**Kick-off: robotic lawn mower for perimeter-wire gardens**

Private customers ask us for a mower that works alone inside a signal wire, turns at the wire or at obstacles, and follows the wire home to charge. We build each one to order, about 20 a year. Details change from order to order, and owners do their own repairs with hand tools.

What it must do:
- Cut a strip at least 190 mm wide. The cut is adjustable over at least 40 to 50 mm; we set it for the customer's lawn, and it is seldom changed.
- Travel at 0.3 m/s or more at nominal battery voltage, on level lawns and banks up to 10%.
- Run 3 h on a charge at a mean draw of 50 W, on a 12 V system.
- Stay within 650 x 500 x 280 mm and 9 kg, so that one person can carry it.
- Offer a rear eye that takes a 45 N pull, for dragging it out of a bed.
- Let the owner read and set it on the machine itself.

Safety:
- Blades at rest within 2.5 s of lifting, tipping past 40 degrees or switching off.
- Lifted at any edge, it must react before the blade housing has risen 30 mm there.
- No 12 mm finger may pass through the sides of the blade housing.
- It must notice what it runs into and back off.

Surroundings: outdoors all season, 0 to 35 °C, full sun and showers. It is not hosed down.

It must fit our existing dock. Two sprung contacts meet the nose 118 mm above the ground and 130 mm apart, and reach 25 mm out of the dock's face. They give 12.6 V at 3 A, plus on the mower's right.

# The design

## What the lawn and the dock ask for

I plan on 7.2 kg, or 71 N. With rolling drag on grass taken as 0.15 of the weight, a 10% bank needs 10.6 + 7.1 = 17.7 N at the wheels. Three hours at 50 W is 150 Wh. The worst single wheel load is the whole mower on one wheel, 71 N.

The hardest demand is the lift. A mower raised at the tail turns about its front wheels, which stay on the ground and notice nothing.

## Choices that set the layout

| Question | Chosen | Alternative, and why it loses |
|---|---|---|
| Steering | two driven rear wheels, two front casters | A steered axle cannot turn on the spot at the wire |
| Blades | three razor blades hinged on a disc | A rigid bar cannot fold back from a stone |
| Cutting height | the blade motor slides in a clamp | Moving the wheels changes ground clearance and dock height too |
| Lift sensing | dropping casters and a rear feeler wheel | With tilt switches alone at 25°, the housing's rear edge, 241 mm behind the casters, rises 241 x sin 25° = 102 mm first |
| Battery | 18 lithium-ion cells | Lead-acid at about 35 Wh/kg weighs 4.3 kg and takes the mower past 9 kg |
| Wheel support | own bearing in the arch | On the gearbox's 6 mm shaft, 71 N at 86 mm gives about 285 MPa |

The disc's axis lies 155 mm ahead of the drive axle, and the casters' swivels 145 mm ahead of that. There they swivel about 5 mm clear of the blade guard. The battery sits 63 mm ahead of the axle, so about three quarters of its weight presses on the driven wheels.

## Wheels that push 21 N

Each side has a 12 V gearmotor: 30 rpm, 1.2 N m rated, 2.5 N m peak. On 230 mm wheels this gives π x 0.23 x 0.5 = 0.36 m/s, and 2 x 1.2 / 0.115 = 21 N rated or 43 N at peak.

A 15 mm aluminium axle slides over the gearbox shaft. One double-row 3002 bearing takes the wheel's tilt, so the gearbox gives only torque. The motor holder's bolt holes are wide: the axle centres the motor before the bolts are tightened.

The bearing seat is bored 0.16 mm under size. Over 50 K, ASA outgrows steel by 32 x 78e-6 x 50 = 0.125 mm, and 0.035 mm of press remains in the sun, before creep. Screwed washers keep the bearing in; if its ring turns in a hot trial, it must be glued.

## Cutting, and keeping fingers out

The blades pivot at 72 mm radius and sweep a 194 mm circle at 3500 rpm. A blade with its screw pulls with about 44 N on its insert, or 44 / (5 x 8) = 1.1 MPa on average. The pull acts about 4 mm below the insert's middle, which makes it 1.1 + 6 x 44 x 4 / (5 x 8²) = 4.4 MPa at the mouth, about a tenth of PETG's strength. A 3 mm spring pin through adapter and shaft carries the disc.

The motor sits in a cup that slides from 40 to 55 mm of cut. The ends of a slot are its stops, and grooves every 5 mm show the setting.

A fixed skirt surrounds the blades down to 30 mm above the ground. The blade tips run 23 mm inside its outer edge and at least 10 mm above its lower one; a 220 mm circle at 35 mm of cut would leave fingers only 10 and 5 mm. Slots 8 mm wide at front and rear let grass in. The teeth between them thicken from 7 mm at the tip to 17.5 mm at the root, because they meet whatever passes under the bumper.

A hoop 12 mm thick and 8 mm high joins the teeth at their tips, so that neighbours share a hit. Alone, a tooth that hits something rigid at full speed may reach 18 to 24 MPa, where I allow 17 across the layers. The teeth have about 600 N/mm each and stand 18 mm apart; the hoop's 630 mm⁴ make the struck one 2 x (4 x 2000 x 630 / (600 x 18³))^0.25 = 2.2 times as stiff. That leaves at most 24 / √2.2 = 16 MPa.

## Noticing a lift, and stopping the disc

Each caster hangs on a sliding stem with 13 mm of drop. After about 10 mm a roller switch runs off the stem's coned tip. A third small wheel trails on an arm under the rear floor and carries no load; its cam lets go of a switch after about 12 mm. These three, four tilt switches and the blade motor's thermal cut-out lie in series. In the motor's own lead, the cut-out would let the disc coast unbraked.

When any one opens, a relay takes the blade motor off its driver and shorts it. The time constant is 0.0004 x 0.6 / 0.027² = 0.33 s, so after 1.2 s about 3% of the speed is left for friction to stop.

Switching off needs extra care: the coasting disc feeds the supply rail and could hold the relays on. The main switch is therefore a changeover, whose off contact drops them.

## Bumps and the dock

Three sonars look ahead and 50° to each side. Two sprung bars cover the nose to 33° each side, and a heel on each lands on the wall after 3.5 mm, before its switch goes solid. The copper charging pads lie above the bars and about 19 mm behind their foremost point, within the dock contacts' 25 mm reach.

## Twenty a year: prints that bolt together

At this volume, and with changes between orders, mould tools make no sense. Filament printing does, but the floor is 484 x 420 mm. I split it into quarters that a 266 mm central disc and the guard clamp together with eight bolts. No print is longer than 325 mm.

Black faces in the sun reach about 70 °C. That rules out PLA and leaves PETG no margin, so these pieces are ASA. Large shaded plates are PETG, which warps less.

| Pieces | Material | Process and what it asks |
|---|---|---|
| Lid halves, rear cover | PETG, light green | printed on edge for a smooth skin |
| Floor quarters, central disc, guard | PETG | printed flat; caster bores reamed |
| Arches, walls, hitch, bumper bars | ASA | printed; bearing seats bored |
| Drive wheels, hub reinforcers, caster forks | ASA | printed; fork seats bored |
| Blade motor's clamp and cup | ASA | printed; the motor is warm |
| Cutting disc, feeler arm | PETG | printed solid |
| Motor holders, battery tray, compass and tilt holders | PETG | printed |
| Axles, disc adapter, caster stems | aluminium 6061-T6 | turned |
| Charge pads | copper | turned |
| Bumper springs | stainless steel 304 | coiled |
| Drain pipe | PVC | sawn tube |
| Supply and signal boards | FR4 | etched and soldered |

Motors, bearings, caster wheels, blades, switches, battery packs and electronic modules are bought.

## Power and wiring

Three packs give 11.1 x 20.4 = 226 Wh. Two would give 151 Wh, with nothing left for ageing or the way home. Fuses are 15 A for the battery, 10 A for the blade, 5 A for the wheels and 2 A for the logic. A diode keeps the nose pads dead off the dock; its drop of a few tenths of a volt leaves the cells a little short of full.

Power leads are 1.5 mm². Those to the blade motor have slack for its 15 mm of height, and the cables to the display, keys, switch and rain sensor have a loop, so that the cover can be laid aside. Keyed sockets on the signal board let an owner swap a module.

## Building and servicing

The central disc comes first, with motor, clamp and tray. Floor quarters, guard, hitch and casters follow, then rear wall, arches with their drives, and front walls. Small modules, drive wheels, battery, wiring, cutting disc and feeler come next; lid and cover close it. M3 lock nuts sit in pockets, so they need no spanner. Blades change from below, with one screw each.

## Check against the brief

| Target | Verdict |
|---|---|
| Size | met: 563 x 436 x 246 mm over bumper, hitch, wheels and fenders |
| 9 kg | met by estimate, 7.2 kg; weigh the first |
| Cut | met: 194 mm wide, 40 to 55 mm high |
| 0.3 m/s | to be tested: 0.33 m/s at 11.1 V, if the motors hold their rated speed on a bank |
| 10% bank | to be tested: 21 N against 17.7 N |
| 3 h at 50 W, 12 V | met by the battery: 226 Wh against 150 Wh; the blade motor's heat is open |
| 45 N at the eye | met: 45 / (26 x 8) = 0.2 MPa in the eye, and 45 / (4 x 3 x 7) = 0.5 MPa where its four bolts bear on the floor; an upward pull bends it with 45 x 54 / (42 x 8² / 6) = 5.4 MPa, and ASA bears about 40 |
| Read and set on the machine | met: display and four keys |
| At rest in 2.5 s | to be tested: about 0.15 + 1.2 = 1.35 s with the relay's delay |
| Tipping past 40° | met: 25°, or 33° over a corner |
| Reaction within 30 mm of lift | to be tested: about 10 mm at nose and tail, 20 mm at the right side |
| 12 mm finger | met: 8 mm slots |
| Noticing obstacles | missed in part: the bars cover the middle 236 mm of the 436 mm width; beside them only sonar and a wheel-stall reading help. Each side wall needs a sprung bar with its own switch, reaching out to the wheels; glancing hits have to be tried. Things lower than 78 mm pass under the bars, which need a lip that reaches further down |
| Turning at the wire, following it home | not shown: one pickup coil sits in the nose; its range and the steering program have to be worked out and tried |
| Sun and showers | to be tested: the seams stop splashes only, and need gaskets where a shower gets in |
| 0 to 35 °C | not shown: the packs' heat in full sun has to be measured; above 45 °C, the usual charging limit, the body needs vents |
| Dock | met: pads at 118 mm height, 130 mm apart, 6 mm within the contacts' reach, plus on the right |
| 20 a year, repair by hand tools | met: no product-specific moulds; blades, wheels and motors are screwed on |

Weak spots:
- The gearmotor's torque is the seller's figure. If it holds only 0.76 N m, the push is 13 N: level lawns and short banks. A gearmotor that holds 1.3 N m at 28 rpm on 11.1 V must then replace it. That is 0.34 m/s before slip, and a mower grown to 9 kg takes 9 x 9.81 x (0.15 + 0.10) x 0.115 / 2 = 1.27 N m a wheel on the bank.
- Changing the cut means taking off cover and lid, 14 screws.
- Fingers can still reach under the skirt's 30 mm edge. Before release, tests with a child's finger and foot probe must show whether the skirt must also come lower, at the cost of ground clearance.
- The guard's hoop may hold back some grass, and 16 MPa in a rigid hit is close to the 17 that I allow. Try both on the first mower; if a tooth cracks, the hoop must be thicker.
- A long spell at rated load on a hot day trips the blade motor's cut-out at 75 °C. The disc is braked, and cutting waits until the motor has cooled. This stays open, as it can break into the 3 h: if the motor trips at the mean draw in 35 °C, a cooler-running one must replace it.
- Large ASA prints may warp; the first set needs checking.

Still to be drawn into the model that follows:
- Holding up its release: the side bars and the front bars' lower lip.
- Only if the probe tests ask for it: a lower skirt.
- Only if the torque test fails: the stronger gearmotor.
- Only if the blade motor trips at the mean draw: its replacement.
- Only if trials of the first mower ask for them: gaskets, vents and a thicker guard hoop.

design.py (build123d, millimetres) builds the pieces and their assembly, and ends with product, the parts list, where each made piece names the folder of its shop programs. Its other words: bodies: what moves as one, the first standing still; joins: how the copies of a body hold; joints: a tree, each at 0 in the pose drawn; holds_by: the pair that keeps a setting, or hand, or load; lifted: off the floor for this move; stops: copies that meet at the end of a range; followers: pushed along until they touch; rolls: how it runs on the floor; springs: their two ends; cables: drawn only; order: each copy with the way it comes from, and how far; show: about six seconds of the product at work; along: threaded on before the wire is fixed; yearly: how many are made in a year; spec: the ratings, loads, sizes and flows of such a product; drives: what moves each axis; tools: tool points with their payload. Part 1 of 3:

FILE: design.py
"""Printed perimeter-wire lawn mower. x points to the rear, y to its right; the origin is on the ground under the drive axle."""

import functools
import math
from bisect import bisect
from collections import namedtuple
from itertools import accumulate

from build123d import *


UP, DOWN, FRONT, REAR = (0, 0, 1), (0, 0, -1), (-1, 0, 0), (1, 0, 0)
SIDES = LEFT, RIGHT = -1, 1
CUT = Mode.SUBTRACT
SEAM = 0.3  # between prints that meet without being bolted together

# Fastenings
M3_HOLE, M3_SINK = 3.4, 6.7  # ISO 273 medium, for ISO 10642 heads
M4_HOLE, M4_SINK, M5_HOLE = 4.5, 9, 5.5
PILOT, SMALL_PILOT = 2.3, 1.7  # for 2.9 and 2.2 tapping screws
AXLE_PRESS, SWIVEL_PRESS = 0.16, 0.08  # off the diameters of the bearing seats, which are bored to size after printing
FLANGE = 4  # thickness of every bolting flange
POST_D, POST_H, POST_PILOT_L = 7, 7, 8.6  # posts under the boards
NUT_TRAP, POCKET_H, COLLAR_D = 5.8, 3, 11  # every M3 lock nut lies in a pocket that keeps it from turning
PEG_D, PEG_H = 5, 3.6  # pegs that locate one print on the next
PEG_HOLE, PEG_SLOT = 5.4, 7  # a peg's hole, and its length where it is a slot
PCB = 1.6

# Floor
FLOOR_Z, DECK = 61, 68  # underside and top
NOSE_X, NOSE_R = -182, 210  # the nose is a half circle
TAIL_X, LEDGE = 90.5, 1.5  # the rear wall, and how far the floor stands out behind it
FLOOR_CHAMFER = 5
FLOOR_SEAM = 1  # between the quarters, filled with hot melt
DISC_X = -155  # axis of the cutting disc and cross seam of the floor
RECESS_R, RING_R, RING_BOLT_R = 114, 133, 127
RING_PEG_R, RING_PEG_ANGLES = 125, (5, 85)  # on each quarter, from the lengthwise seam
RING_TOP, CENTRE_TOP = 71, 76  # the central disc lies between these
UPSTAND_X, UPSTAND_TOP, UPSTAND_BOLTS = (-95, 68), 85, (-85, -55, 50)
WEEP_D, WEEP_HOLES = 4, ((-335, 45), (-70, 120), (62, 100))  # on each side

# Front wall
RIM_Z, WALL = 140, 5
FOOT_R, FOOT_BOLT_R, FOOT_PEG_R = 192, 189, 198  # the nuts lie clear of the lip
LIP_R, LIP_H = (193.5, 202.7), 11
WALL_SEAM, WALL_CORNER = 34, 1.5  # degrees from the nose, and the radius of the corners there
SONAR_Z, SONAR_ANGLE, SONAR_PITCH, SONAR_D, SONAR_L = 113, 50, 26, 16, 12  # HC-SR04
PAD_Z, PAD_ANGLE, PAD_D, PAD_T, PAD_STEM_D, PAD_STEM_L = 118, 18, 25, 2.5, 5, 6
PAD_SEAT = NOSE_R - 1.5

# Lid and rear cover
SHELL = 3
SIDE_Z, HUMP, HUMP_HALF = 205, 23, 115
LID_REAR, COVER_REAR, COVER_HALF = -85, 92, 142
LID_LEAN = 0.17  # of the sides, a mm of height
LID_FALL, LID_NOSE_POWER = 0.42, 11  # how the shoulder sinks toward the nose, and how late it curls down
LID_SQUARE, LID_FADE = (8.3, 1.9), 0.7  # how full the section is at the rear and at the nose (2 is an ellipse), and where the shoulder fades
LID_RIB, LID_RIB_DEPTH = 4, 13  # along the seam of the halves
LID_SCREW_Z, LID_SCREW_R, LID_SCREW_ANGLES, LID_SCREW_X = 145, 207, (16, 45, 79), -133
LID_HOLE = (-89, 137)
LID_DOWELS = (-110, -290)
COVER_SCREW_X, COVER_HOLE_X, COVER_HOLE_Y = -77, 86, (34, 86)
COVER_EDGE_Y, COVER_EDGE_X = 137.5, (-75, -17, 54)
PANEL_X, PANEL_HALF, PANEL_Z, PANEL_BLEND = (-43, 35), 80, 191, 2.5
DRAIN_AT, DRAIN_D, SPOUT_D, SPOUT_Z = (28, -73), 6, 9, 178  # in the rear left corner of the recess
PIPE_D, PIPE_WALL, PIPE_Z, PIPE_SOCKET = 12, 1, (64, 185), (18, 80)  # takes the rain out under the floor
GUTTER = 3  # wide and deep, under the seam of lid and cover
DISPLAY_AT, DISPLAY_BOARD, DISPLAY_HOLES = (-24.5, 29.5), (80, 36), (75, 31)  # 1602 module
DISPLAY_FRAME, DISPLAY_VIEW, DISPLAY_TABS, DISPLAY_Z = (71.3, 24.3, 7.6), (64.5, 16), (44, 23.8), 183.4
FILM = 0.2  # clear, over the display and under its screws
KEYS_AT, KEYS, KEY, KEY_PITCH = (10.5, 29.5), (70, 20, 0.8), (11, 12), 15.3
ROCKER_AT, ROCKER_RIM, ROCKER_CUT, ROCKER_DEPTH, ROCKER_TILT = (-19, -36.5), (32, 14, 2), (28, 11), 16, 10  # KCD3
RAIN_AT, RAIN_WINDOW, RAIN_BOARD, RAIN_SUNK = (-14.5, -67), (40, 20), (45, 24), 1.2

# Arches, rear wall and hitch
ARCH_IN = 133
FENDER_R, FENDER_Z, FENDER_T, FENDER_OUT = 124, 122, 3.5, 206
FENDER_END, FENDER_CORNER = 22, 30  # degrees above level at the rear; radius of the outer corner
ARCH_FOOT_X, ARCH_FOOT_Y = -138, 190
REAR_T, REAR_FLANGE_X = 4, 73
REAR_SLOT = (106, 80, 164)  # y, from and to z
USB_AT, USB_D = (-112, 98), 16
HITCH_X, HITCH_W, HITCH_T, HITCH_HOLE = (28, 141), 42, 8, 16

# Drives: sizes along the axle are counted from the mower's middle
AXLE_Z = 115
WHEEL_D, WHEEL_IN, WHEEL_W = 230, 173, 45
RIM_IN_R, LUG_H, LUGS, LUG_ROWS, LUG_W = 86, 6, 36, 4, 9
SPOKES, SPOKE_W, SPOKE_PHASE, HUB_D, DISH = 5, 14, 46, 50, 13
HUB_SQUARE, HUB_SCREW_R, HUB_GRIP, CROSS_BOLT = 22, 17.5, 6, 167
REINFORCER_D, REINFORCER_FLAT = 44, 19
AXLE_D, AXLE_IN, AXLE_HEAD_D, AXLE_BORE_L, AXLE_SET = 15, 112, 19, 15, 119
REAM_STOCK, CENTRE_HOLE, AXLE_PLAY = 0.2, 3, 0.03
# The axle's one bearing has two rows of balls, so that it takes the wheel's tilt and the gearbox only gives torque
AXLE_BEARING, AXLE_BEARING_AT = (15, 20.4, 27, 32, 13), 139  # 3002: bore, inner ring, outer ring, outside, width
BOSS_D, RETAINER_R = 50, 19.3
GEAR_FACE, GEAR_D, GEAR_L, GEAR_OFF, GEAR_RING = 104, 37, 26.5, 7, 31  # 37 mm spur gearbox, 1:200
CAN_D, CAN_L, GEAR_BOSS, GEAR_SHAFT, GEAR_FLAT = 34.5, 30.8, (12, 6), (6, 21), (5.5, 12)
GEAR_THREAD_L = 3  # a screw that goes deeper jams the gears
HOLDER, HOLDER_BOLTS, HOLDER_T, HOLDER_HOLE = (64, 56), (52, 44), 5, 4

# Cutter
CUT_HEIGHTS, BLADE_Z, TICK = (40, 55), 45, 5  # lowest and highest cut, the cut as it is set, and the step of its scale
BLADE_R, BLADE, BLADE_REACH = 72, (35, 18, 0.6), 24.6
BLADE_SHOULDER, BLADE_HEAD, INSERT = (5, 1), (9, 1.6), (4, 5, 8)  # the blade swings on the shoulder; thread, outside and length of the insert
DISC_D, DISC_Z, DISC_T, DISC_WEB = 160, BLADE_Z + BLADE_SHOULDER[1], 4, 3
DISC_HUB_D, DISC_BOSS, DISC_RIB = 40, (20, 10), (6, 5)
ADAPTER_D, ADAPTER_H, ADAPTER_BOLT_R, ADAPTER_SET_Z = 30, 15, 10, 4.5
CROSS_PIN, CROSS_PIN_Z = (3, 24), 10.5  # ISO 8752, through adapter and shaft
MOTOR_D, MOTOR_L, MOTOR_SHAFT, MOTOR_FLAT, MOTOR_BOSS, MOTOR_SCREW_R = 51, 69, (8, 26), 7.5, (22, 3), 20
MOTOR_Z = DISC_Z + MOTOR_SHAFT[1]
CUP_D, CUP_PLAY, CUP_H, CUP_FLOOR, FIN_T = 57, 0.3, 64, 4, 5
CUP_Z = MOTOR_Z - CUP_FLOOR
CLAMP_D, CLAMP_H, CLAMP_ARM, CLAMP_BOLTS = 68, 44, (24, 170, 6), (52, 76)
PINCH_X, PINCH_Z, PINCH_W = -38, 36, 24
GUARD_Z, GUARD_WALL = CUT_HEIGHTS[0] - 10, (4.5, 8.5)  # lower edge; thickness there and at the root
GUARD_SLOT, GUARD_PITCH, GUARD_SLOTS = 8, 9, 14  # a comb at the front and one at the rear let grass through, but no finger
GUARD_TOOTH = (7, 17.5)  # depth at the tip and at the root; the teeth meet what passes under the bumper
GUARD_HOOP = (6, 8)  # joins the teeth at their tips: its reach to either side of the recess's edge, and its height

# Casters
CASTER_X, CASTER_Y, TRAIL = -300, 100, 25
CASTER_D, CASTER_W, CASTER_HUB_W, CASTER_SLEEVE = 50, 20, 22, (6.1, 8)
FORK_GAP, FORK_LEG, FORK_Z = 23, 5, (47, 58.5)
SWIVEL_BEARING, SWIVEL_BEARING_Z = (5, 8.5, 13, 16, 5), (47, 54)  # 625
CASTER_BOSS_D, CASTER_BOSS_TOP = 26, 91
# Each caster hangs on a stem that follows the lawn; when the mower is lifted, it drops until a switch's roller runs off its tip
STEM_D, STEM_PLAY, STEM_COLLAR, STEM_THREAD, STEM_DROP = 12, 0.15, (18, 1.5), (5, 0.8, 15), 13
STEM_Z, STEM_TOP, STEM_TIP = SWIVEL_BEARING_Z[1] + SWIVEL_BEARING[4], 122, (6, 5)  # the tip is a cone: its small diameter and its length
CLIP, CLIP_PLAY, CLIP_Z = (9, 18.5, 1.1), 0.05, CASTER_BOSS_TOP + STEM_DROP  # DIN 6799: groove, outside, thickness
LIFT_Z, LIFT_PRESS = 109, 9  # height of the roller on the stem; degrees by which the standing mower presses a lift switch's lever
LIFT_POST, LIFT_PILOT_L = (16, 10), 8  # a switch's post: along the switch, and along its screws
ROLLER_D, ROLLER_W, ROLLER_RISE = 4.8, 3, 3.4

# Feeler: a third small wheel trails on an arm under the rear floor and carries no load. When the tail is lifted, it drops and the arm's cam lets go of a switch
FEELER_AT = (-46, -116.5)  # the pivot, at the arm's outer face
FEELER_PIN, FEELER_PIN_OUT, FEELER_PLAY, FEELER_GROOVE = (4, 40), 12, 0.1, 4.2  # how far the pin stands out of that face, its play in the arm, and its groove in the floor
FEELER_REACH, FEELER_W, FEELER_T, FEELER_SWING = 75, 16, 10, 42  # the swing counts from where the arm lies against the floor
FEELER_CRANK = (FEELER_PIN[0] + FEELER_W) / 2  # the arm's middle line passes this far under the pivot
FEELER_HUB, FEELER_DRUM_R, FEELER_GAP = (10, 20), 12, 1  # the drum fills the floor's slot, against clippings
FEELER_SCREWS = (4.8, 17.5)  # behind the pin, and from its middle; their washers keep it in its groove
CAM_R, CAM_DWELL, CAM_FOOT = 25, (87, 120), (21, 131)  # angles from the arm's direction; radius and angle at the foot of the ramp
HOOD, HOOD_TOP, HOOD_SLOPE, HOOD_WALL = (52, 24), 82, 7, 2.4  # the room in the floor into which the wheel rises

# Bumper
BAR_Z, BAR_T, BAR_SPAN, BAR_TRAVEL = (78, 96), 5, (1, 33), 3.5
BAR_GAP, HEEL_W = 4.3, 14  # the bar stands this far off the wall; a heel round the plunger is its stop, wherever it is hit
TONGUE_Y, TONGUE, GUIDE_W, SLIDE_PLAY = (22, 84), (8, 6), 16, 0.3
GUIDE_L = dict(zip(TONGUE_Y, (20, 44)))  # the outer guide is long, so that a glancing hit does not jam the bar
SPRING_Z, SPRING_D, SPRING_WIRE, SPRING_FITTED, SPRING_FREE = 91.5, 4.5, 0.4, 16, 22
PLUNGER_Y, SWITCH_X, SWITCH_Z = 57, -358, 78
SWITCH_CASE, SWITCH_PITCH, SWITCH_BELOW, SWITCH_TABS = (19.8, 10.2, 6.4), 9.5, 2.9, (-8, 0.8, 8)
LEVER_HINGE, LEVER_L, LEVER_T, LEVER_LIFT, LEVER_SWING, LEVER_TOP, LEVER_GAP = (-8.6, 7.6), 16, 0.3, 12.5, 10.5, 11.2, 1

# Battery and small holders
CELL_D, CELL_L, PACK_CAP, PACKS = 18.4, 65, 2, 3
PACK_L, PACK_H = 2 * CELL_D + 0.4, 3 * CELL_D + 0.4
BATTERY_X, TRAY_T, TRAY_BOLTS = -63, 5, (44, 90)
TIE_Y, TIE_W, TIE_T = 14, 4.8, 1.3
BATTERY_Z = CENTRE_TOP + TRAY_T
COMPASS_AT, COMPASS_PLATE, COMPASS_BOLTS = (-215, -160), (50, 34), 38
TILT_AT, TILT_BOLTS, TILT_BLOCK, TILT_D, TILT_L = (-262, 135), 40, (26, 27), 5.2, 12
TILT_ANGLE = 25  # four ball switches, one each way, slope down to their contacts; one passes level at this tilt, or at 33 degrees over a corner
COIL_AT, COIL_D, COIL_L, COIL_Z = (-349, -16), 10, 13, 63
SUPPLY_AT, SUPPLY, SUPPLY_HOLES, SUPPLY_Z = (-106, 88), (140, 68), ((-66, -14, 66), 30), 93  # beside the battery, open to a hand from above
SHIELD, SHIELD_HOLES, SHIELD_GAP = (100, 72), (88, 64), 11.5  # the signal board, plugged onto the main board


def seat(at, way=UP, x_dir=None):
    """A place whose z axis points along way."""
    return Plane(origin=at, x_dir=x_dir, z_dir=way).location


def spot(place, x=0, y=0, z=0):
    return (place * Pos(x, y, z)).position


def normal(place):
    return Plane(place).z_dir


def polar(r, angle):
    return r * math.cos(math.radians(angle)), r * math.sin(math.radians(angle))


def nose(angle, r, z):
    """A place on the nose, facing outward; the angle counts from straight ahead to the right."""
    x, y = polar(1, 180 - angle)
    return seat((NOSE_X + r * x, r * y, z), (x, y, 0), (y, -x, 0))


def nose_x(y):
    return NOSE_X - math.sqrt(NOSE_R**2 - y**2)


def hump(y, height=HUMP, half=HUMP_HALF):
    return height * math.cos(math.pi / 2 * min(abs(y) / half, 1)) ** 2


def on_cover(x, y):
    """The spot face of a screw on the cover, square to its skin."""
    return seat((x, y, SIDE_Z + hump(y)), (0, hump(y - 0.5) - hump(y + 0.5), 1)) * Pos(0, 0, -0.4)


def grid(dx, dy):
    return [(i * dx / 2, j * dy / 2) for i in SIDES for j in SIDES]


def on_rear_wall(y, z):
    return seat((TAIL_X - REAR_T - POST_H, y, z), FRONT, (0, 1, 0))


# Bought modules: place, board, screw holes, and the parts on it as (x, y, length, width, height)
Module = namedtuple("Module", "place size holes parts")
MAIN_BOARD = Module(on_rear_wall(0, 165), (101.6, 53.3), [(-36.8, -24.1), (15.2, -19), (15.2, 8.9), (45.7, -24.1)], {
    "usb": (-45, 11.5, 16, 12, 11), "jack": (-47, -17, 13, 9, 11), "chip": (3, 0, 14, 14, 1.2), "capacitors": (-28, -16, 13, 6, 6)})
# The Mega 2560's socket strips: the first pin, the number of pins in a row, and the rows; the double strip runs across the board
HEADER_PITCH, HEADER_H = 2.54, 8.5
HEADERS = {"high": (-32, 24.13, 10, 1), "low": (-5.08, 24.13, 8, 1), "serial": (17.78, 24.13, 8, 1),
           "power": (-22.86, -24.13, 8, 1), "analog": (0, -24.13, 8, 1), "end": (43.18, 24.13, 18, 2)}
WHEEL_DRIVER = Module(on_rear_wall(88, 160), (55, 55), grid(49, 49), {
    "left": (-13, -22, 10, 8, 10), "supply": (0, -22, 10, 8, 10), "right": (13, -22, 10, 8, 10),
    "bridges": (0, -2, 44, 18, 2.3), "capacitors": (0, -12.5, 20, 8, 12), "control": (0, 23, 26, 5, 8.5)})
CLOCK = Module(on_rear_wall(35, 108), (44, 23), [(-12, -8), (18, 8)], {"cell": (4, 0, 20, 20, 5), "plug": (-20, 0, 2.5, 13, 8.5)})
WIFI_BOARD = Module(on_rear_wall(-95, 178), (49, 26), [(-22, -10.3), (22, 10.3)], {
    "radio": (-6, 0, 24, 16, 3), "usb": (21.5, 0, 6, 8, 3), "plug": (0, 11.4, 36, 2.5, 8.5), "pins": (0, -11.4, 36, 2.5, 8.5)})
STEP_DOWN = Module(on_rear_wall(-45, 108), (43, 21), [(-15, -8), (15, 8)], {
    "coil": (2, -3, 12, 12, 7), "capacitor in": (-11, 2, 8, 8, 10), "capacitor out": (13, -3, 8, 8, 10), "trimmer": (1, 7, 10, 4.5, 10),
    "in": (-19.5, 3, 4, 10, 8), "out": (19.5, -3, 4, 10, 8)})
BLADE_DRIVER = Module(Pos(-205, 160, DECK + 28), (50, 50), grid(40, 40), {
    "sink": (0, 0, 31, 50, -23), "bridge": (-4, 0, 11, 24, 4.4), "terminals": (19, 0, 9, 28, 13), "control": (-20, 0, 5, 10, 8.5), "capacitor": (8, 18, 9, 9, 12)})
CURRENT_SENSOR = Module(Pos(-232, -48, CENTRE_TOP + POST_H), (36, 14), [(-3, 0), (8, 0)], {"terminals": (-13, 0, 8, 11, 10), "plug": (15, 0, 2.5, 8, 8.5)})
WIRE_AMPLIFIER = Module(Pos(-316, -16, DECK + POST_H), (41, 14), [(-11, 0), (8, 0)], {
    "header": (-18.5, 0, 2.5, 10, 8.5), "trimmer": (-1.5, -3.5, 9.5, 5, 10), "chip": (-1.5, 3.5, 6, 5, 2), "out": (16, 0, 7.5, 10, 10)})
COMPASS = Module(Pos(*COMPASS_AT, DECK + FLANGE + POST_H), (18.5, 15), [(-6, -4.5), (-6, 4.5)], {"chip": (1, 0, 3, 3, 1), "plug": (7.5, 0, 2.5, 13, 8.5)})
WALL_MODULES = [MAIN_BOARD, WHEEL_DRIVER, CLOCK, WIFI_BOARD, STEP_DOWN]
SUPPLY_BOARD = Module(Pos(*SUPPLY_AT, SUPPLY_Z), SUPPLY, [(x, s * SUPPLY_HOLES[1]) for x in SUPPLY_HOLES[0] for s in SIDES], {})
SIGNAL_BOARD = Module(MAIN_BOARD.place * Pos(0, 0, PCB + SHIELD_GAP), SHIELD, grid(*SHIELD_HOLES), {})
# Keyed sockets: the first pin, the turn, the pitch and the pins in a row. No plug of the supply board fits another of its sockets.
Socket = namedtuple("Socket", "x y angle pitch row", defaults=(0, 2.5, 8))  # JST XH unless named
SUPPLY_SOCKETS = {
    "battery": Socket(62, -18, 90, 7.2),  # XT60, 30 A
    "charge": Socket(49, -18, 180, 3.96),  # JST VH, 10 A
    "rocker": Socket(60, 19, 180, 5),  # XT30, 15 A
    "step-down": Socket(0, 27, 0, 3),  # Micro-Fit, 5 A
    "wheels": Socket(35, -24, -90, 5.5, 1),  # Mini-Fit Jr, 9 A
    "blade": Socket(2, -9, 0, 5.7, 3),  # Mega-Fit, 23 A
    "current": Socket(-40, -28.5), "rain": Socket(-36, 29.5), "stop loop": Socket(-57, -28.5), "link": Socket(-56, 29.5),
    "off": Socket(-10, 21.5, 0, 2)}  # JST PH
SIGNAL_SOCKETS = {  # none lies over the main board's USB socket or jack
    "blade driver": Socket(-34, 15), "wheel driver": Socket(-15, 15), "wifi": Socket(9, 15), "link": Socket(23, 15),
    "compass": Socket(-34, 4.5), "display": Socket(-18, 4.5), "clock": Socket(23, 4.5, 0, 2),  # the clock's is a JST PH
    "left sonar": Socket(-34, -6), "front sonar": Socket(-18, -6), "right sonar": Socket(-2, -6), "keys": Socket(23, -6),
    "5 V": Socket(-34, -16.5, 0, 3.96), "amplifier": Socket(-4, -16), "left bumper": Socket(12, -16), "right bumper": Socket(26, -16)}

# Places
DRIVE = {s: seat((0, 0, AXLE_Z), (0, s, 0), (-s, 0, 0)) for s in SIDES}  # z runs out along the axle, y points up
CUTTER = Pos(DISC_X, 0, 0)
BLADES = [CUTTER * Rot(0, 0, 20 + 120 * k) * Pos(BLADE_R, 0, 0) for k in range(3)]
CASTER = {s: Pos(CASTER_X, s * CASTER_Y, 0) for s in SIDES}
CASTER_AXLE = {s: seat((CASTER_X + TRAIL, s * CASTER_Y, CASTER_D / 2), (0, s, 0)) for s in SIDES}
SONARS = [nose(a, NOSE_R - SONAR_L, SONAR_Z) for a in (0, -SONAR_ANGLE, SONAR_ANGLE)]
PADS = [nose(s * PAD_ANGLE, PAD_SEAT, PAD_Z) for s in SIDES]
SWITCHES = [Location((SWITCH_X, s * PLUNGER_Y - 7, SWITCH_Z), (0, 0, 90)) for s in SIDES]
SPRINGS = [seat((nose_x(y) - BAR_GAP - 1, s * y, SPRING_Z), REAR) for s in SIDES for y in TONGUE_Y]
TILT_SOCKETS = [Rot(0, 0, 90 * k) * Pos(4, TILT_BLOCK[0] / 4, TILT_BLOCK[1] - 6) * Rot(0, 90 + TILT_ANGLE, 0) for k in range(4)]
FEELER = Pos(*FEELER_AT, FLOOR_Z + FEELER_PIN[0] / 2)
FEELER_REST = math.degrees(math.asin((FEELER.position.Z - CASTER_D / 2) / math.hypot(FEELER_REACH, FEELER_CRANK)) - math.atan(FEELER_CRANK / FEELER_REACH))
FEELER_ARM = FEELER * Rot(0, FEELER_REST, 0)
FEELER_PIVOT = seat(spot(FEELER, y=FEELER_PIN[1] / 2 - FEELER_PIN_OUT), (0, 1, 0))
FEELER_AXLE = seat(spot(FEELER_ARM, FEELER_REACH, FEELER_T + FORK_GAP / 2, -FEELER_CRANK), (0, 1, 0))
ROLLER_PRESSED = Pos((Pos(*LEVER_HINGE, SWITCH_CASE[2] / 2) * Rot(0, 0, LEVER_LIFT - LIFT_PRESS) * Pos(LEVER_L, ROLLER_RISE)).position) * Pos(0, ROLLER_D / 2)
LIFT_SWITCHES = {name: touch * ROLLER_PRESSED.inverse() for name, touch in (
    *((s, seat(spot(CASTER[s], (STEM_D - STEM_PLAY) / 2, 0, LIFT_Z), (0, 1, 0), DOWN)) for s in SIDES),
    ("rear", seat(spot(FEELER, y=FEELER_T + (FEELER_GAP - SWITCH_CASE[2]) / 2, z=CAM_R), (0, 1, 0), REAR)))}
LIFT_SEATS = {name: p if name == LEFT else p * Pos(0, 0, SWITCH_CASE[2]) * Rot(180, 0, 0) for name, p in LIFT_SWITCHES.items()}  # the side that lies on the post
LIFT_LEVERS = [p * Pos(*LEVER_HINGE) * Rot(0, 0, -LIFT_PRESS) * Pos(*LEVER_HINGE).inverse() for p in LIFT_SWITCHES.values()]
CROSS_PIN_SEAT = seat((DISC_X, -CROSS_PIN[1] / 2, DISC_Z + DISC_T + CROSS_PIN_Z), (0, -1, 0), UP)
PACK_PLACES = [Pos(BATTERY_X + (k - 1) * PACK_L, 0, BATTERY_Z) for k in range(PACKS)]
DISPLAY = Location((*DISPLAY_AT, DISPLAY_Z), (0, 0, 90))
KEY_STRIP = Location((*KEYS_AT, PANEL_Z), (0, 0, 90))
ROCKER = Pos(*ROCKER_AT, PANEL_Z)
RAIN = Pos(*RAIN_AT, PANEL_Z - RAIN_SUNK)
DRAIN = Pos(*DRAIN_AT, 0)
USB = seat((TAIL_X, *USB_AT), REAR)
GEAR_HOLES = [(x, y - GEAR_OFF) for x, y in (polar(GEAR_RING / 2, a) for a in (30, 150, 210, 330, 90, 270))]


def below(points, z=FLOOR_Z):
    return [seat((x, y, z), DOWN) for x, y in points]


def on_module(m):
    return [m.place * Pos(x, y, PCB) for x, y in m.holes]


def lid_height(t):
    """Height of the lid's shoulder above its rim; t runs from 0 at its rear edge to 1 at the nose."""
    return (SIDE_Z - RIM_Z) * math.sqrt((1 - LID_FALL * t) * (1 - t**LID_NOSE_POWER))


def lid_hump(t):
    return HUMP * (1 - t * t) ** 1.25


def lid_crown(x):
    t = max((LID_REAR - x) / (LID_REAR - NOSE_X + NOSE_R), 0)
    return RIM_Z + lid_height(t) + lid_hump(t)


# Frame bolts by joint: the seats of their heads, and the thickness that they clamp
BOLTS = {
    "centre wall": (below([tuple(nose(s * a, FOOT_BOLT_R, 0).position)[:2] for s in SIDES for a in (2.2, 31.5)]), DECK + FLANGE - FLOOR_Z),
    "side walls": (below([*(tuple(nose(s * a, FOOT_BOLT_R, 0).position)[:2] for s in SIDES for a in (39, 54, 69)), *((-146, s * FOOT_BOLT_R) for s in SIDES)]), DECK + FLANGE - FLOOR_Z),
    "arch feet": (below([(-131.5, s * y) for s in SIDES for y in (152, 178)]), DECK + FLANGE - FLOOR_Z),
    "rear foot": (below([(79.5, s * y) for s in SIDES for y in (35, 110)]), DECK + FLANGE - FLOOR_Z),
    "compass": (below([(COMPASS_AT[0] + s * COMPASS_BOLTS / 2, COMPASS_AT[1]) for s in SIDES]), DECK + FLANGE - FLOOR_Z),
    "tilt": (below([(TILT_AT[0], TILT_AT[1] + s * TILT_BOLTS / 2) for s in SIDES]), DECK + FLANGE - FLOOR_Z),
    "clamp": (below([(DISC_X, s * y) for s in SIDES for y in CLAMP_BOLTS], RING_TOP), CENTRE_TOP + CLAMP_ARM[2] - RING_TOP),
    "tray": (below([(BATTERY_X - 22 + x, y) for x, y in grid(*TRAY_BOLTS)], RING_TOP), BATTERY_Z - RING_TOP),
    "ring": (below([(DISC_X + x, y) for x, y in (polar(RING_BOLT_R, 22.5 + 45 * k) for k in range(8))], FLOOR_Z - FLANGE), CENTRE_TOP - FLOOR_Z + FLANGE),
    "hitch": (below([(x, s * 12) for s in SIDES for x in (38, 58)], FLOOR_Z - HITCH_T), DECK - FLOOR_Z + HITCH_T),
    "arch sides": ([seat((x, s * COVER_HALF, 77.5), (0, s, 0)) for s in SIDES for x in UPSTAND_BOLTS], COVER_HALF - ARCH_IN + FLANGE),
    "rear sides": ([seat((79.5, s * COVER_HALF, z), (0, s, 0)) for s in SIDES for z in (125, 150)], COVER_HALF - ARCH_IN + FLANGE),
    **{f"holder {s}": ([DRIVE[s] * Pos(x, y, COVER_HALF) for x, y in grid(*HOLDER_BOLTS)], COVER_HALF - GEAR_FACE - POCKET_H) for s in SIDES},
}
FLOOR_JOINTS = ["centre wall", "side walls", "arch feet", "rear foot", "compass", "tilt"]
# Pegs by joint; they stand on the floor or on the central disc
PEGS = {
    "centre wall": [Pos(nose(s * 10, FOOT_PEG_R, DECK).position) for s in SIDES],
    "side walls": [Pos(nose(s * a, FOOT_PEG_R, DECK).position) for s in SIDES for a in (46, 84)],
    "arch feet": [Pos(-131.5, s * 165, DECK) for s in SIDES],
    "rear foot": [Pos(79.5, s * 72, DECK) for s in SIDES],
    "compass": [Pos(COMPASS_AT[0] + 10, COMPASS_AT[1] + 11, DECK)],
    "tilt": [Pos(TILT_AT[0] + 6, TILT_AT[1], DECK)],
    "ring": [CUTTER * Pos(end * x, s * y, RING_TOP) for end in SIDES for s in SIDES for x, y in (polar(RING_PEG_R, a) for a in RING_PEG_ANGLES)],
    "clamp": [CUTTER * Pos(0, s * sum(CLAMP_BOLTS) / 2, CENTRE_TOP) for s in SIDES],
    "tray": [Pos(BATTERY_X - 10 + s * 35, 0, CENTRE_TOP) for s in SIDES]}
TONGUE_ENDS = {s: [seat((nose_x(y) + GUIDE_L[y], s * y, BAR_Z[0] + TONGUE[1] / 2), REAR) for y in TONGUE_Y] for s in SIDES}
FEELER_KEEPERS = below([(FEELER_AT[0] + FEELER_SCREWS[0], FEELER_PIVOT.position.Y + s * FEELER_SCREWS[1]) for s in SIDES])
RETAINERS = {s: [DRIVE[s] * Pos(*polar(RETAINER_R, a), AXLE_BEARING_AT + AXLE_BEARING[4]) for a in (90, 210, 330)] for s in SIDES}
DISPLAY_SCREWS = [DISPLAY * Pos(x, y, PANEL_Z + FILM - DISPLAY_Z) for x, y in grid(*DISPLAY_HOLES)]

# Every screw, nut and washer, by the joint that it belongs to; z points out of the work
SEATS = {
    "Frame bolt": {j: BOLTS[j][0] for j in [*FLOOR_JOINTS, "clamp", "tray"]},
    "Long frame bolt": {j: BOLTS[j][0] for j in ("hitch", "arch sides", "rear sides")},
    "Ring bolt": {"ring": BOLTS["ring"][0]},
    "Holder bolt": {f"holder {s}": BOLTS[f"holder {s}"][0] for s in SIDES},
    "Lock nut M3": {j: [h * Pos(0, 0, -grip) * Rot(180, 0, 0) for h in heads] for j, (heads, grip) in BOLTS.items()},
    "Washer M3": {s: [DRIVE[s] * Pos(x, y, GEAR_FACE + HOLDER_T) for x, y in GEAR_HOLES[:4]] for s in SIDES},
    "Gearbox screw": {s: [DRIVE[s] * Pos(x, y, GEAR_FACE + HOLDER_T + 0.5) for x, y in GEAR_HOLES[:4]] for s in SIDES},
    "Large washer": {**{f"bearing {s}": RETAINERS[s] for s in SIDES}, **{f"bumper {s}": TONGUE_ENDS[s] for s in SIDES}, "feeler": FEELER_KEEPERS},
    "Tapping screw": {
        **{f"bearing {s}": [p * Pos(0, 0, 0.8) for p in RETAINERS[s]] for s in SIDES},
        **{f"bumper {s}": [p * Pos(0, 0, 0.8) for p in TONGUE_ENDS[s]] for s in SIDES},
        "rear wall": [p for m in WALL_MODULES for p in on_module(m)],
        "floor": [p for m in (BLADE_DRIVER, CURRENT_SENSOR, WIRE_AMPLIFIER) for p in on_module(m)],
        "supply": on_module(SUPPLY_BOARD),
        "signal": on_module(SIGNAL_BOARD),
        "compass": on_module(COMPASS),
        "feeler": [p * Pos(0, 0, 0.8) for p in FEELER_KEEPERS]},
    "Cover screw": {
        "lid": [*(nose(s * a, LID_SCREW_R, LID_SCREW_Z) for s in SIDES for a in LID_SCREW_ANGLES), *(seat((LID_SCREW_X, s * LID_SCREW_R, LID_SCREW_Z), (0, s, 0)) for s in SIDES)],
        "cover front": [on_cover(COVER_SCREW_X, s * y) for s in SIDES for y in COVER_HOLE_Y],
        "cover corners": [on_cover(COVER_HOLE_X, s * COVER_EDGE_Y) for s in SIDES]},
    "Switch screw": {name: [p * Pos(s * SWITCH_PITCH / 2, 0, SWITCH_CASE[2]) for p in places for s in SIDES]
                     for name, places in (("bumper", SWITCHES), *((f"lift {s}", [p]) for s, p in LIFT_SEATS.items()))},
    "Display screw": {"display": DISPLAY_SCREWS},
    "Display nut": {"display": [p * Pos(0, 0, DISPLAY_Z - PCB - PANEL_Z - FILM) * Rot(180, 0, 0) for p in DISPLAY_SCREWS]},
    "Set screw": {s: [seat((0, s * AXLE_SET, AXLE_Z + GEAR_FLAT[0] - GEAR_SHAFT[0] / 2 + 8))] for s in SIDES},
    "Adapter set screw": {"adapter": [seat((DISC_X, MOTOR_FLAT - MOTOR_SHAFT[0] / 2 + 10, DISC_Z + DISC_T + ADAPTER_SET_Z), (0, 1, 0))]},
    "Motor screw": {"cup": below([(DISC_X + s * MOTOR_SCREW_R, 0) for s in SIDES], CUP_Z)},
    "Cross bolt": {s: [seat((0, s * CROSS_BOLT, AXLE_Z - REINFORCER_FLAT), DOWN)] for s in SIDES},
    "Hub screw": {s: [DRIVE[s] * Pos(k * HUB_SCREW_R, 0, WHEEL_IN + HUB_GRIP) for k in SIDES] for s in SIDES},
    "Pinch bolt": {"pinch": [seat((DISC_X + PINCH_X, -PINCH_W / 2, CENTRE_TOP + PINCH_Z), (0, -1, 0))]},
    "Lock nut M4": {"pinch": [seat((DISC_X + PINCH_X, PINCH_W / 2 - POCKET_H, CENTRE_TOP + PINCH_Z), (0, 1, 0), UP)]},
    "Disc bolt": {"disc": below([(DISC_X + s * ADAPTER_BOLT_R, 0) for s in SIDES], DISC_Z)},
    "Blade insert": {"blades": [seat(spot(b, z=DISC_Z), DOWN) for b in BLADES]},
    "Blade bolt": {"blades": [seat(spot(b, z=DISC_Z), DOWN) for b in BLADES]},
    "Swivel bolt": {s: below([(CASTER_X, s * CASTER_Y)], FORK_Z[0]) for s in SIDES},
    "Washer M5": {f"{name} {s}": [CASTER[s] * Pos(0, 0, SWIVEL_BEARING_Z[1] - z)] for s in SIDES for name, z in (("first", 2), ("second", 1))},
    "Stem clip": {s: [CASTER[s] * Location((0, 0, CLIP_Z), (0, 0, 90 * s))] for s in SIDES},
    "Caster bolt": {**{s: [CASTER_AXLE[s] * Pos(0, 0, FORK_GAP / 2 + FORK_LEG)] for s in SIDES}, "feeler": [FEELER_AXLE * Pos(0, 0, FORK_GAP / 2)]},
    "Lock nut M6": {**{s: [CASTER_AXLE[s] * Rot(180, 0, 0) * Pos(0, 0, FORK_GAP / 2 + FORK_LEG)] for s in SIDES},
                    "feeler": [FEELER_AXLE * Rot(180, 0, 0) * Pos(0, 0, FORK_GAP / 2 + FEELER_T)]},
}


def seats(piece, *joints):
    return [p for j in joints or SEATS[piece] for p in SEATS[piece][j]]


# Features that the pieces share

LOW, HIGH = (Align.CENTER, Align.CENTER, Align.MIN), (Align.CENTER, Align.CENTER, Align.MAX)


def block(x0, x1, y0, y1, z0, z1, mode=Mode.ADD):
    with Locations(((x0 + x1) / 2, (y0 + y1) / 2, (z0 + z1) / 2)):
        Box(abs(x1 - x0), abs(y1 - y0), abs(z1 - z0), mode=mode)


def rods(places, d, start, end, mode=Mode.ADD):
    """A cylinder along the z axis of each place."""
    with Locations(*[p * Pos(0, 0, (start + end) / 2) for p in places]):
        Cylinder(d / 2, abs(end - start), mode=mode)


def lead_in(places, d, size=0.5):
    """A chamfer at the mouth of a bore that lies under each place."""
    with Locations(*places):
        Cone(d / 2 - 0.1, d / 2 + size, size + 0.1, align=HIGH, mode=CUT)


def bolt_holes(*joints, sunk=False):
    """The holes of these joints' frame bolts; sunk in the piece that takes the heads."""
    for heads, grip in (BOLTS[j] for j in joints):
        rods(heads, M3_HOLE, 0, -grip - 1, CUT)
        if sunk:
            lead_in(heads, 3, (M3_SINK - 3) / 2 + 0.05)


@functools.cache
def hexagon(flats, high):
    with BuildPart() as prism:
        with BuildSketch():
            RegularPolygon(flats / 2, 6, major_radius=False)
        extrude(amount=high)
    return prism.part


def nut_pockets(places, collar=COLLAR_D, flats=NUT_TRAP):
    """A six-sided pocket round each nut, in a collar of its own or, with no collar, in what is there."""
    if collar:
        rods(places, collar, -FLANGE, POCKET_H)
    with Locations(*places):
        add(hexagon(flats, POCKET_H), mode=CUT)
    lead_in([p * Pos(0, 0, POCKET_H) for p in places], flats + 0.4, 0.5)


def pegs(*joints):
    places = [p for j in joints for p in PEGS[j]]
    rods(places, PEG_D, -1, PEG_H - 0.8)
    with Locations(*[p * Pos(0, 0, PEG_H) for p in places]):
        Cone(PEG_D / 2, PEG_D / 2 - 0.8, 0.8, align=HIGH)


def peg_holes(places, depth=FLANGE):
    rods(places, PEG_HOLE, 0, depth, CUT)


def peg_pairs(places, depth=FLANGE):
    """For pegs that stand two and two on one print: a round hole for the first, and for the second a slot that points at the first."""
    peg_holes(places[::2], depth)
    with BuildSketch(*[seat(b.position, UP, a.position - b.position) for a, b in zip(places[::2], places[1::2])]) as slots:
        SlotOverall(PEG_SLOT, PEG_HOLE)
    extrude(slots.sketch, depth, dir=UP, mode=CUT)


def own(origin, places):
    """These places as a piece sees them whose origin stands at origin."""
    return [Pos(*origin).inverse() * p for p in places]


def posts(modules, height=POST_H):
    tops = [m.place * Pos(x, y, 0) for m in modules for x, y in m.holes]
    rods(tops, POST_D, 0, -height - 1)
    rods(tops, PILOT, 0, -POST_PILOT_L, CUT)


def supply_posts(on_disc):
    """The supply board's posts on the central disc, or the one beside it on the floor."""
    holes = [h for h in SUPPLY_BOARD.holes if (math.dist(tuple(spot(SUPPLY_BOARD.place, *h))[:2], (DISC_X, 0)) < RING_R) == on_disc]
    posts([SUPPLY_BOARD._replace(holes=holes)], SUPPLY_Z - (CENTRE_TOP if on_disc else DECK))


def across(y):
    """A sketch plane with x and z as its axes; extrude by a negative amount to go to the right."""
    return Plane.XZ.offset(-y)


def outline(r, rear):
    """The plan of the nose at radius r, drawn on to x = rear."""
    with BuildSketch() as plan:
        with BuildLine():
            ThreePointArc((NOSE_X, r), (NOSE_X - r, 0), (NOSE_X, -r))
            Polyline((NOSE_X, -r), (rear, -r), (rear, r), (NOSE_X, r))
        make_face()
    return plan.sketch


def sector(start, end):
    """What lies between two angles on the nose, in plan."""
    with BuildSketch() as fan:
        Polygon((NOSE_X, 0), *[tuple(nose(a, 3 * NOSE_R, 0).position)[:2] for a in (end, (start + end) / 2, start)], align=None)
    return fan.sketch


def fender_profile(r):
    """The fender seen from the side, filled: upright at the front, round over the wheel, cut off at the rear."""
    tip_x, tip_z = polar(r, FENDER_END)
    with BuildSketch() as profile:
        with BuildLine():
            ThreePointArc((tip_x, FENDER_Z + tip_z), (0, FENDER_Z + r), (-r, FENDER_Z))
            Polyline((-r, FENDER_Z), (-r, DECK), (TAIL_X, DECK), (TAIL_X, FENDER_Z), (tip_x, FENDER_Z + tip_z))
        make_face()
    return profile.sketch

def cover_band(x, half, top, bottom):
    """A section across the mower at x that follows the cover's skin, from top to bottom below it. A bottom of None is the deck."""
    with BuildSketch(Plane.YZ.offset(x)) as band:
        with BuildLine():
            for drop in (top, bottom):
                if drop is not None:
                    z, reach = SIDE_Z - drop, min(half, HUMP_HALF)
                    ys = [reach * k / 8 for k in range(-8, 9)]
                    Spline([(y, z + hump(y)) for y in ys], tangents=[(1, hump(y + 0.5) - hump(y - 0.5) if reach < HUMP_HALF else 0) for y in (-reach, reach)])
                    if half > reach:
                        for s in SIDES:
                            Line((s * reach, z), (s * half, z))
            low = DECK if bottom is None else SIDE_Z - bottom + hump(half)
            for s in SIDES:
                Line((s * half, SIDE_Z - top + hump(half)), (s * half, low))
            if bottom is None:
                Line((-half, DECK), (half, DECK))
        make_face()
    return band.sketch


def mirrored(part):
    with BuildPart() as other:
        add(mirror(part, Plane.XZ, mode=Mode.PRIVATE))
    return other.part


# Lid and rear cover


def lid_section(x, half, t, wall):
    """The right half of the lid's section at x: a leaning superellipse with the hump on top."""
    high = max(lid_height(t) - wall * (1 - t**16), 2)
    n = LID_SQUARE[1] + (LID_SQUARE[0] - LID_SQUARE[1]) / (1 + (t / LID_FADE) ** 9)
    base, fine = RIM_Z - (wall > 0), []
    for k in range(401):
        c, s = polar(1, 90 * k / 400)
        size = (abs(c) ** n + s**n) ** (-1 / n)
        y = (half - LID_LEAN * high * s * size) * c * size
        fine.append(Vector(x, y, base + (high + RIM_Z - base) * s * size + hump(y, lid_hump(t), HUMP_HALF * math.sin(math.pi / 2 * half / NOSE_R))))
    run = [0, *accumulate((b - a).length for a, b in zip(fine, fine[1:]))]
    steps = [(bisect(run, s := run[-1] * k / 22) - 1, s) for k in range(1, 22)]
    points = [fine[0], *(fine[i] + (fine[i + 1] - fine[i]) * ((s - run[i]) / (run[i + 1] - run[i])) for i, s in steps), fine[-1]]
    ways = [(points[1] - points[0]).normalized() * run[-1] / 22, Vector(0, -run[-1] / 22, 0)]
    skin = Edge.make_spline(points, ways, parameters=list(range(23)), scale=False)
    return Wire([skin, Edge.make_line(points[-1], (x, 0, base)), Edge.make_line((x, 0, base), points[0])])


def lid_body(wall=0):
    """The right half of the lid as a solid, or with wall the room inside it."""
    r, length = NOSE_R - wall, LID_REAR - NOSE_X + NOSE_R - wall
    rows = [(LID_REAR + (wall > 0) + (NOSE_X - LID_REAR) * k / 4, r) for k in range(4)]
    rows += [(NOSE_X - forward, half) for half, forward in (polar(r, a) for a in range(0, 88, 6))]
    rows.append((NOSE_X - polar(r, 88)[1], polar(r, 88)[0]))
    return Solid.make_loft([lid_section(x, half, max((LID_REAR - x) / length, 0), wall) for x, half in rows])


@functools.cache
def make_right_lid():
    with BuildPart() as rib:  # glued to the other half's
        with BuildSketch(across(-1)):
            with BuildLine():
                crown = [(x, lid_crown(x) - LID_RIB_DEPTH) for x in (LID_REAR + 2, -130, -180, -230, -280, -320, -350, -372)]
                Spline(crown)
                Polyline(crown[-1], (-383, RIM_Z + LIP_H + 1), (-400, RIM_Z + LIP_H + 1), (-400, 240), (crown[0][0], 240), crown[0])
            make_face()
        extrude(amount=-1 - LID_RIB)
    with BuildPart() as band:  # the rim is thick where it sits round the wall's lip
        extrude(outline(NOSE_R + 5, 0).moved(Pos(0, 0, RIM_Z - 2)), LIP_H + 3.5)
        extrude(outline(LIP_R[1] + SEAM, 0).moved(Pos(0, 0, RIM_Z - 2)), LIP_H + 3.5, mode=CUT)
    with BuildPart() as room:
        add(lid_body(SHELL))
        add(rib.part, mode=CUT)
        add(band.part, mode=CUT)
    with BuildPart() as lid:
        add(lid_body())
        add(room.part, mode=CUT)
        block(NOSE_X - NOSE_R, 0, NOSE_R - SEAM, NOSE_R + 5, 0, 300, CUT)  # takes the sharp edge off the rim at the side
        block(NOSE_X - LIP_R[1] + 0.2, LID_REAR + 1, -1, LID_RIB + 0.5, RIM_Z - 1, RIM_Z + LIP_H + 0.5, CUT)
        with BuildPart(mode=Mode.ADD):  # the tongue under the rear cover
            extrude(cover_band(LID_REAR - 7, ARCH_IN - 2, 2, 14), 7, dir=REAR)
            extrude(cover_band(LID_REAR, ARCH_IN - 2, SHELL + SEAM, 14), 15, dir=REAR)
            extrude(cover_band(LID_REAR, ARCH_IN, SHELL - 1, SHELL + GUTTER), GUTTER, dir=REAR, mode=CUT)  # leads what comes through the seam to the sides
            block(-200, 0, -NOSE_R, 0, 0, 300, CUT)
        rods([Pos(*LID_HOLE, SIDE_Z - 2 * SHELL)], 7, 0, SHELL + 1)
        extrude(across(COVER_HALF - SEAM) * fender_profile(FENDER_R + SEAM), -100, mode=CUT)
        rods([Pos(*LID_HOLE, SIDE_Z)], 2.5, 1, -10, CUT)
        rim = [p for p in seats("Cover screw", "lid") if p.position.Y > 0]
        rods(rim, 3.2, 0, -6, CUT)
        rods(rim, 6.2, 0, 5, CUT)
        rods([p for p in seats("Cover screw", "cover front") if p.position.Y > 0], PILOT, 0, -16, CUT)
        rods([seat((x, 0, lid_crown(x) - 8), (0, 1, 0)) for x in LID_DOWELS], 3.1, 0, LID_RIB + 1, CUT)
    return lid.part


def make_left_lid():
    return mirrored(make_right_lid())


def make_rear_cover():
    front, rear = PANEL_X
    with BuildPart() as recess:  # blended along its rear and its sides
        block(front, rear, -PANEL_HALF, PANEL_HALF, PANEL_Z, 300)
        fillet([e for e in recess.edges() if e.center().X > front + 1 and e.center().Z < 299], PANEL_BLEND)
    with BuildPart() as cover:
        extrude(cover_band(LID_REAR + SEAM, COVER_HALF - SEAM, 0, SHELL), COVER_REAR - LID_REAR - SEAM, dir=REAR)
        with BuildPart(mode=Mode.ADD):  # the walls and floor of the panel recess
            extrude(cover_band(front - SHELL, HUMP_HALF, SHELL / 2, None), rear - front + 2 * SHELL, dir=REAR)
            block(front - SHELL, rear + SHELL, -PANEL_HALF - SHELL, PANEL_HALF + SHELL, PANEL_Z - SHELL, 300, Mode.INTERSECT)
        add(recess.part, mode=CUT)
        rods([DRAIN], SPOUT_D, SPOUT_Z, PANEL_Z - 1)  # hangs free in the drain pipe, so that the cover lifts off
        chamfer(cover.edges().group_by(Axis.Z)[0], 0.5)
        rods([DRAIN], DRAIN_D, SPOUT_Z, PANEL_Z, CUT)
        block(RAIN_AT[0], DRAIN_AT[0], DRAIN_AT[1] - 2, DRAIN_AT[1] + 2, PANEL_Z - RAIN_SUNK, PANEL_Z, CUT)  # empties the rain sensor's window
        rods(DISPLAY_SCREWS, 6, -1, DISPLAY_Z - PANEL_Z - FILM)
        rods(DISPLAY_SCREWS, 2.9, 0, -10, CUT)
        with Locations(DISPLAY):
            Box(DISPLAY_FRAME[0] + 0.6, DISPLAY_FRAME[1] + 0.6, 10, align=LOW, mode=CUT)
        with Locations(KEY_STRIP * Pos(0, -4, 0)):  # for the keys' tail
            Box(15, 3.5, 10, mode=CUT)
        with Locations(ROCKER):
            Box(*ROCKER_CUT, 10, mode=CUT)
        with Locations(RAIN):
            Box(*RAIN_WINDOW, 6, mode=CUT)
            Box(RAIN_BOARD[0] + 0.5, RAIN_BOARD[1] + 0.5, 5, align=HIGH, mode=CUT)
        screws = seats("Cover screw", "cover front", "cover corners")
        rods(screws, 3.2, 0, -5, CUT)
        rods(screws, 6.2, 0, 2, CUT)
        spare = [(COVER_HOLE_X, y) for y in COVER_HOLE_Y] + [(x, COVER_EDGE_Y) for x in COVER_EDGE_X]
        rods([Pos(x, s * y, SIDE_Z + hump(y)) for s in SIDES for x, y in spare], 3, 2, -6, CUT)
    return cover.part


# Arches, walls and hitch


@functools.cache
def make_right_arch():
    top, boss_end = SIDE_Z - SHELL, AXLE_BEARING_AT + AXLE_BEARING[4]
    tip_x, tip_z = polar(FENDER_R, FENDER_END)
    with BuildPart() as arch:
        with BuildSketch(across(COVER_HALF)):  # the fender
            add(fender_profile(FENDER_R))
            with Locations((0, FENDER_Z)):
                Circle(FENDER_R - FENDER_T, mode=CUT)
                Polygon((0, 0), (2 * tip_x, 2 * tip_z), (2 * tip_x, -FENDER_Z), (FENDER_T - FENDER_R, -FENDER_Z), (FENDER_T - FENDER_R, 0), align=None, mode=CUT)
        extrude(amount=COVER_HALF - FENDER_OUT)
        radial = Vector(tip_x, 0, tip_z).normalized()
        with BuildSketch(Plane((tip_x, FENDER_OUT, FENDER_Z + tip_z), (0, -1, 0), -radial)):
            with Locations((-2, -2)):
                Rectangle(FENDER_CORNER + 2, FENDER_CORNER + 2, align=Align.MIN)
            with Locations((FENDER_CORNER, FENDER_CORNER)):
                Circle(FENDER_CORNER, mode=CUT)
        extrude(amount=12, both=True, mode=CUT)
        with BuildSketch(across(COVER_HALF)):  # its inner cheek, which stands above the cover and behind the body
            add(fender_profile(FENDER_R))
            with Locations((TAIL_X - 6, top - 8)):
                Rectangle(300, 200, align=Align.MAX, mode=CUT)
            with Locations((0, FENDER_Z)):
                Rectangle(300, 200, align=(Align.CENTER, Align.MAX), mode=CUT)
        extrude(amount=-SHELL)
        with BuildSketch(across(ARCH_IN)):  # the side plate, on which the cover lies
            add(fender_profile(FENDER_R))
            with Locations((TAIL_X, top)):
                Rectangle(300, 200, align=Align.MAX, mode=Mode.INTERSECT)
            with Locations((LID_REAR + SEAM, SIDE_Z - 2 * SHELL)):
                Rectangle(50, 10, align=(Align.MAX, Align.MIN), mode=CUT)
        extrude(amount=ARCH_IN - COVER_HALF)
        block(ARCH_FOOT_X, 1 - FENDER_R, ARCH_IN + 6, ARCH_FOOT_Y, DECK, DECK + FLANGE)
        nut_pockets([p for p in seats("Lock nut M3", "arch feet") if p.position.Y > 0])
        peg_holes(PEGS["arch feet"])
        axle = [DRIVE[RIGHT]]
        rods(axle, BOSS_D, COVER_HALF - 1, boss_end)
        rods(axle, AXLE_BEARING[3] - AXLE_PRESS, AXLE_BEARING_AT, boss_end, CUT)  # seat for a 3002
        rods(axle, AXLE_BEARING[2], ARCH_IN, boss_end, CUT)
        lead_in([DRIVE[RIGHT] * Pos(0, 0, boss_end)], AXLE_BEARING[3])
        rods(RETAINERS[RIGHT], PILOT, 0, -11, CUT)
        bolt_holes("arch sides", "rear sides", f"holder {RIGHT}", sunk=True)
        bolt_holes("arch feet")
        rods([Pos(x, COVER_EDGE_Y, top) for x in (*COVER_EDGE_X, COVER_HOLE_X)], PILOT, 0, -12, CUT)
        rods([Pos(*LID_HOLE, top)], PILOT, 0, -12, CUT)
    return arch.part


def make_left_arch():
    return mirrored(make_right_arch())


@functools.cache
def front_wall():
    """The whole front wall, with its foot and the lip for the lid."""
    inner, lip_top = NOSE_R - WALL, RIM_Z + LIP_H
    with BuildPart() as wall:
        with BuildSketch(Plane((NOSE_X, 0, 0), (0, 1, 0), (1, 0, 0))) as section:
            Polygon((FOOT_R, DECK), (NOSE_R, DECK), (NOSE_R, RIM_Z), (LIP_R[1], RIM_Z), (LIP_R[1], lip_top - 1), (LIP_R[1] - 1, lip_top), (LIP_R[0], lip_top),
                    (LIP_R[0], RIM_Z), (inner, RIM_Z - inner + LIP_R[0]), (inner, DECK + FLANGE), (FOOT_R, DECK + FLANGE), align=None)
        revolve(section.sketch, Axis((NOSE_X, 0, 0), UP), 90)
        extrude(section.sketch, -NOSE_X - FENDER_R + 10, dir=REAR)
        extrude(across(0) * fender_profile(FENDER_R + SEAM), -300, mode=CUT)
        mirror(about=Plane.XZ)
        nut_pockets(seats("Lock nut M3", "centre wall", "side walls"), COLLAR_D + 1)
        bolt_holes("centre wall", "side walls")
        rods(seats("Cover screw", "lid"), PILOT, -4, -15, CUT)
        peg_holes(PEGS["centre wall"])
        peg_pairs(PEGS["side walls"])
        rods([p * Pos(s * SONAR_PITCH / 2, 0, 0) for p in SONARS for s in SIDES], SONAR_D + 0.3, 0, SONAR_L + 1, CUT)
    return wall.part


def seam_corners(wall):
    """The upright edges of a wall's skin and foot at its seams."""
    corners = [nose(s * WALL_SEAM, r, DECK).position for s in SIDES for r in (FOOT_R, NOSE_R)]
    return [e for e in wall.edges().filter_by(Axis.Z) if any(e.distance_to(p) < 2 * SEAM for p in corners)]


def make_centre_wall():
    z, (wide, high) = BAR_Z[0], TONGUE
    with BuildPart() as wall:
        add(front_wall())
        extrude(sector(-WALL_SEAM, WALL_SEAM), 300, dir=UP, mode=Mode.INTERSECT)
        fillet(seam_corners(wall), WALL_CORNER)
        with BuildPart(mode=Mode.ADD):  # guides for the bumper and seats for its switches
            for s, switch in zip(SIDES, SWITCHES):
                for y in TONGUE_Y:
                    block(nose_x(0), nose_x(y) + GUIDE_L[y], s * y - GUIDE_W / 2, s * y + GUIDE_W / 2, DECK, BAR_Z[1] + 1)
                block(nose_x(0), SWITCH_X + 3, switch.position.Y - 10, switch.position.Y + 10, DECK, SWITCH_Z)
            extrude(outline(NOSE_R - 1, 0), 300, mode=Mode.INTERSECT)
        for s in SIDES:
            for y in (*TONGUE_Y, PLUNGER_Y):
                end = nose_x(y) + GUIDE_L.get(y, 10)
                block(nose_x(0), end, s * y - wide / 2 - SLIDE_PLAY, s * y + wide / 2 + SLIDE_PLAY, z - SLIDE_PLAY, z + high + SLIDE_PLAY, CUT)
        rods(SPRINGS, SPRING_D + 0.7, 0, SPRING_FITTED, CUT)
        rods(seats("Switch screw", "bumper"), SMALL_PILOT, -SWITCH_CASE[2], -14, CUT)
        rods(PADS, PAD_D + 0.3, 0, 3, CUT)
        rods(PADS, PAD_STEM_D + 0.3, 0, -WALL, CUT)
    return wall.part


@functools.cache
def make_right_wall():
    with BuildPart() as wall:
        add(front_wall())
        extrude(sector(WALL_SEAM + 0.08, 150), 300, dir=UP, mode=Mode.INTERSECT)
        fillet(seam_corners(wall), WALL_CORNER)
    return wall.part


def make_left_wall():
    return mirrored(make_right_wall())


def make_rear_wall():
    inner = TAIL_X - REAR_T
    with BuildPart() as wall:
        extrude(cover_band(REAR_FLANGE_X, ARCH_IN, SHELL, None), TAIL_X - REAR_FLANGE_X, dir=REAR)
        with BuildPart(mode=CUT):  # leaves the flanges all round
            extrude(cover_band(REAR_FLANGE_X, ARCH_IN - FLANGE, SHELL + 7, None), inner - REAR_FLANGE_X, dir=REAR)
            block(0, 100, -200, 200, 0, DECK + FLANGE, CUT)
        block(0, inner - 6, -200, 200, SIDE_Z - 20, 300, CUT)
        posts(WALL_MODULES)
        posts([SIGNAL_BOARD], POST_H + PCB + SHIELD_GAP)
        for x, y, z in (p.position for p in seats("Lock nut M3", "rear foot")):  # pads for the nuts, which grow from the wall
            block(REAR_FLANGE_X, inner, y - COLLAR_D / 2, y + COLLAR_D / 2, z, z + POCKET_H)
        for x, y, z in (p.position for p in seats("Lock nut M3", "rear sides")):
            block(REAR_FLANGE_X, inner, y, y - math.copysign(POCKET_H, y), z - COLLAR_D / 2, z + COLLAR_D / 2)
        nut_pockets(seats("Lock nut M3", "rear foot", "rear sides"), collar=None)
        peg_holes(PEGS["rear foot"])
        bolt_holes("rear foot", "rear sides")
        rods([Pos(COVER_HOLE_X, s * y, SIDE_Z + hump(y)) for s in SIDES for y in COVER_HOLE_Y], PILOT, 0, -9, CUT)
        rods([USB], USB_D + 0.4, 0, -REAR_T, CUT)
        block(TAIL_X - 2, TAIL_X, REAR_SLOT[0] - 2.5, REAR_SLOT[0] + 2.5, *REAR_SLOT[1:], CUT)
    return wall.part


def make_hitch():
    root, eye = HITCH_X
    with BuildPart() as hitch:
        with BuildSketch(Plane.XY.offset(FLOOR_Z)) as plan:
            with Locations(((root + eye) / 2, 0)):
                Rectangle(eye - root, HITCH_W)
            fillet(plan.vertices().group_by(Axis.X)[0], 5)
            with Locations((eye, 0)):
                Circle(HITCH_W / 2)
                Circle(HITCH_HOLE / 2, mode=CUT)
        extrude(amount=-HITCH_T)
        bolt_holes("hitch", sunk=True)
    return hitch.part
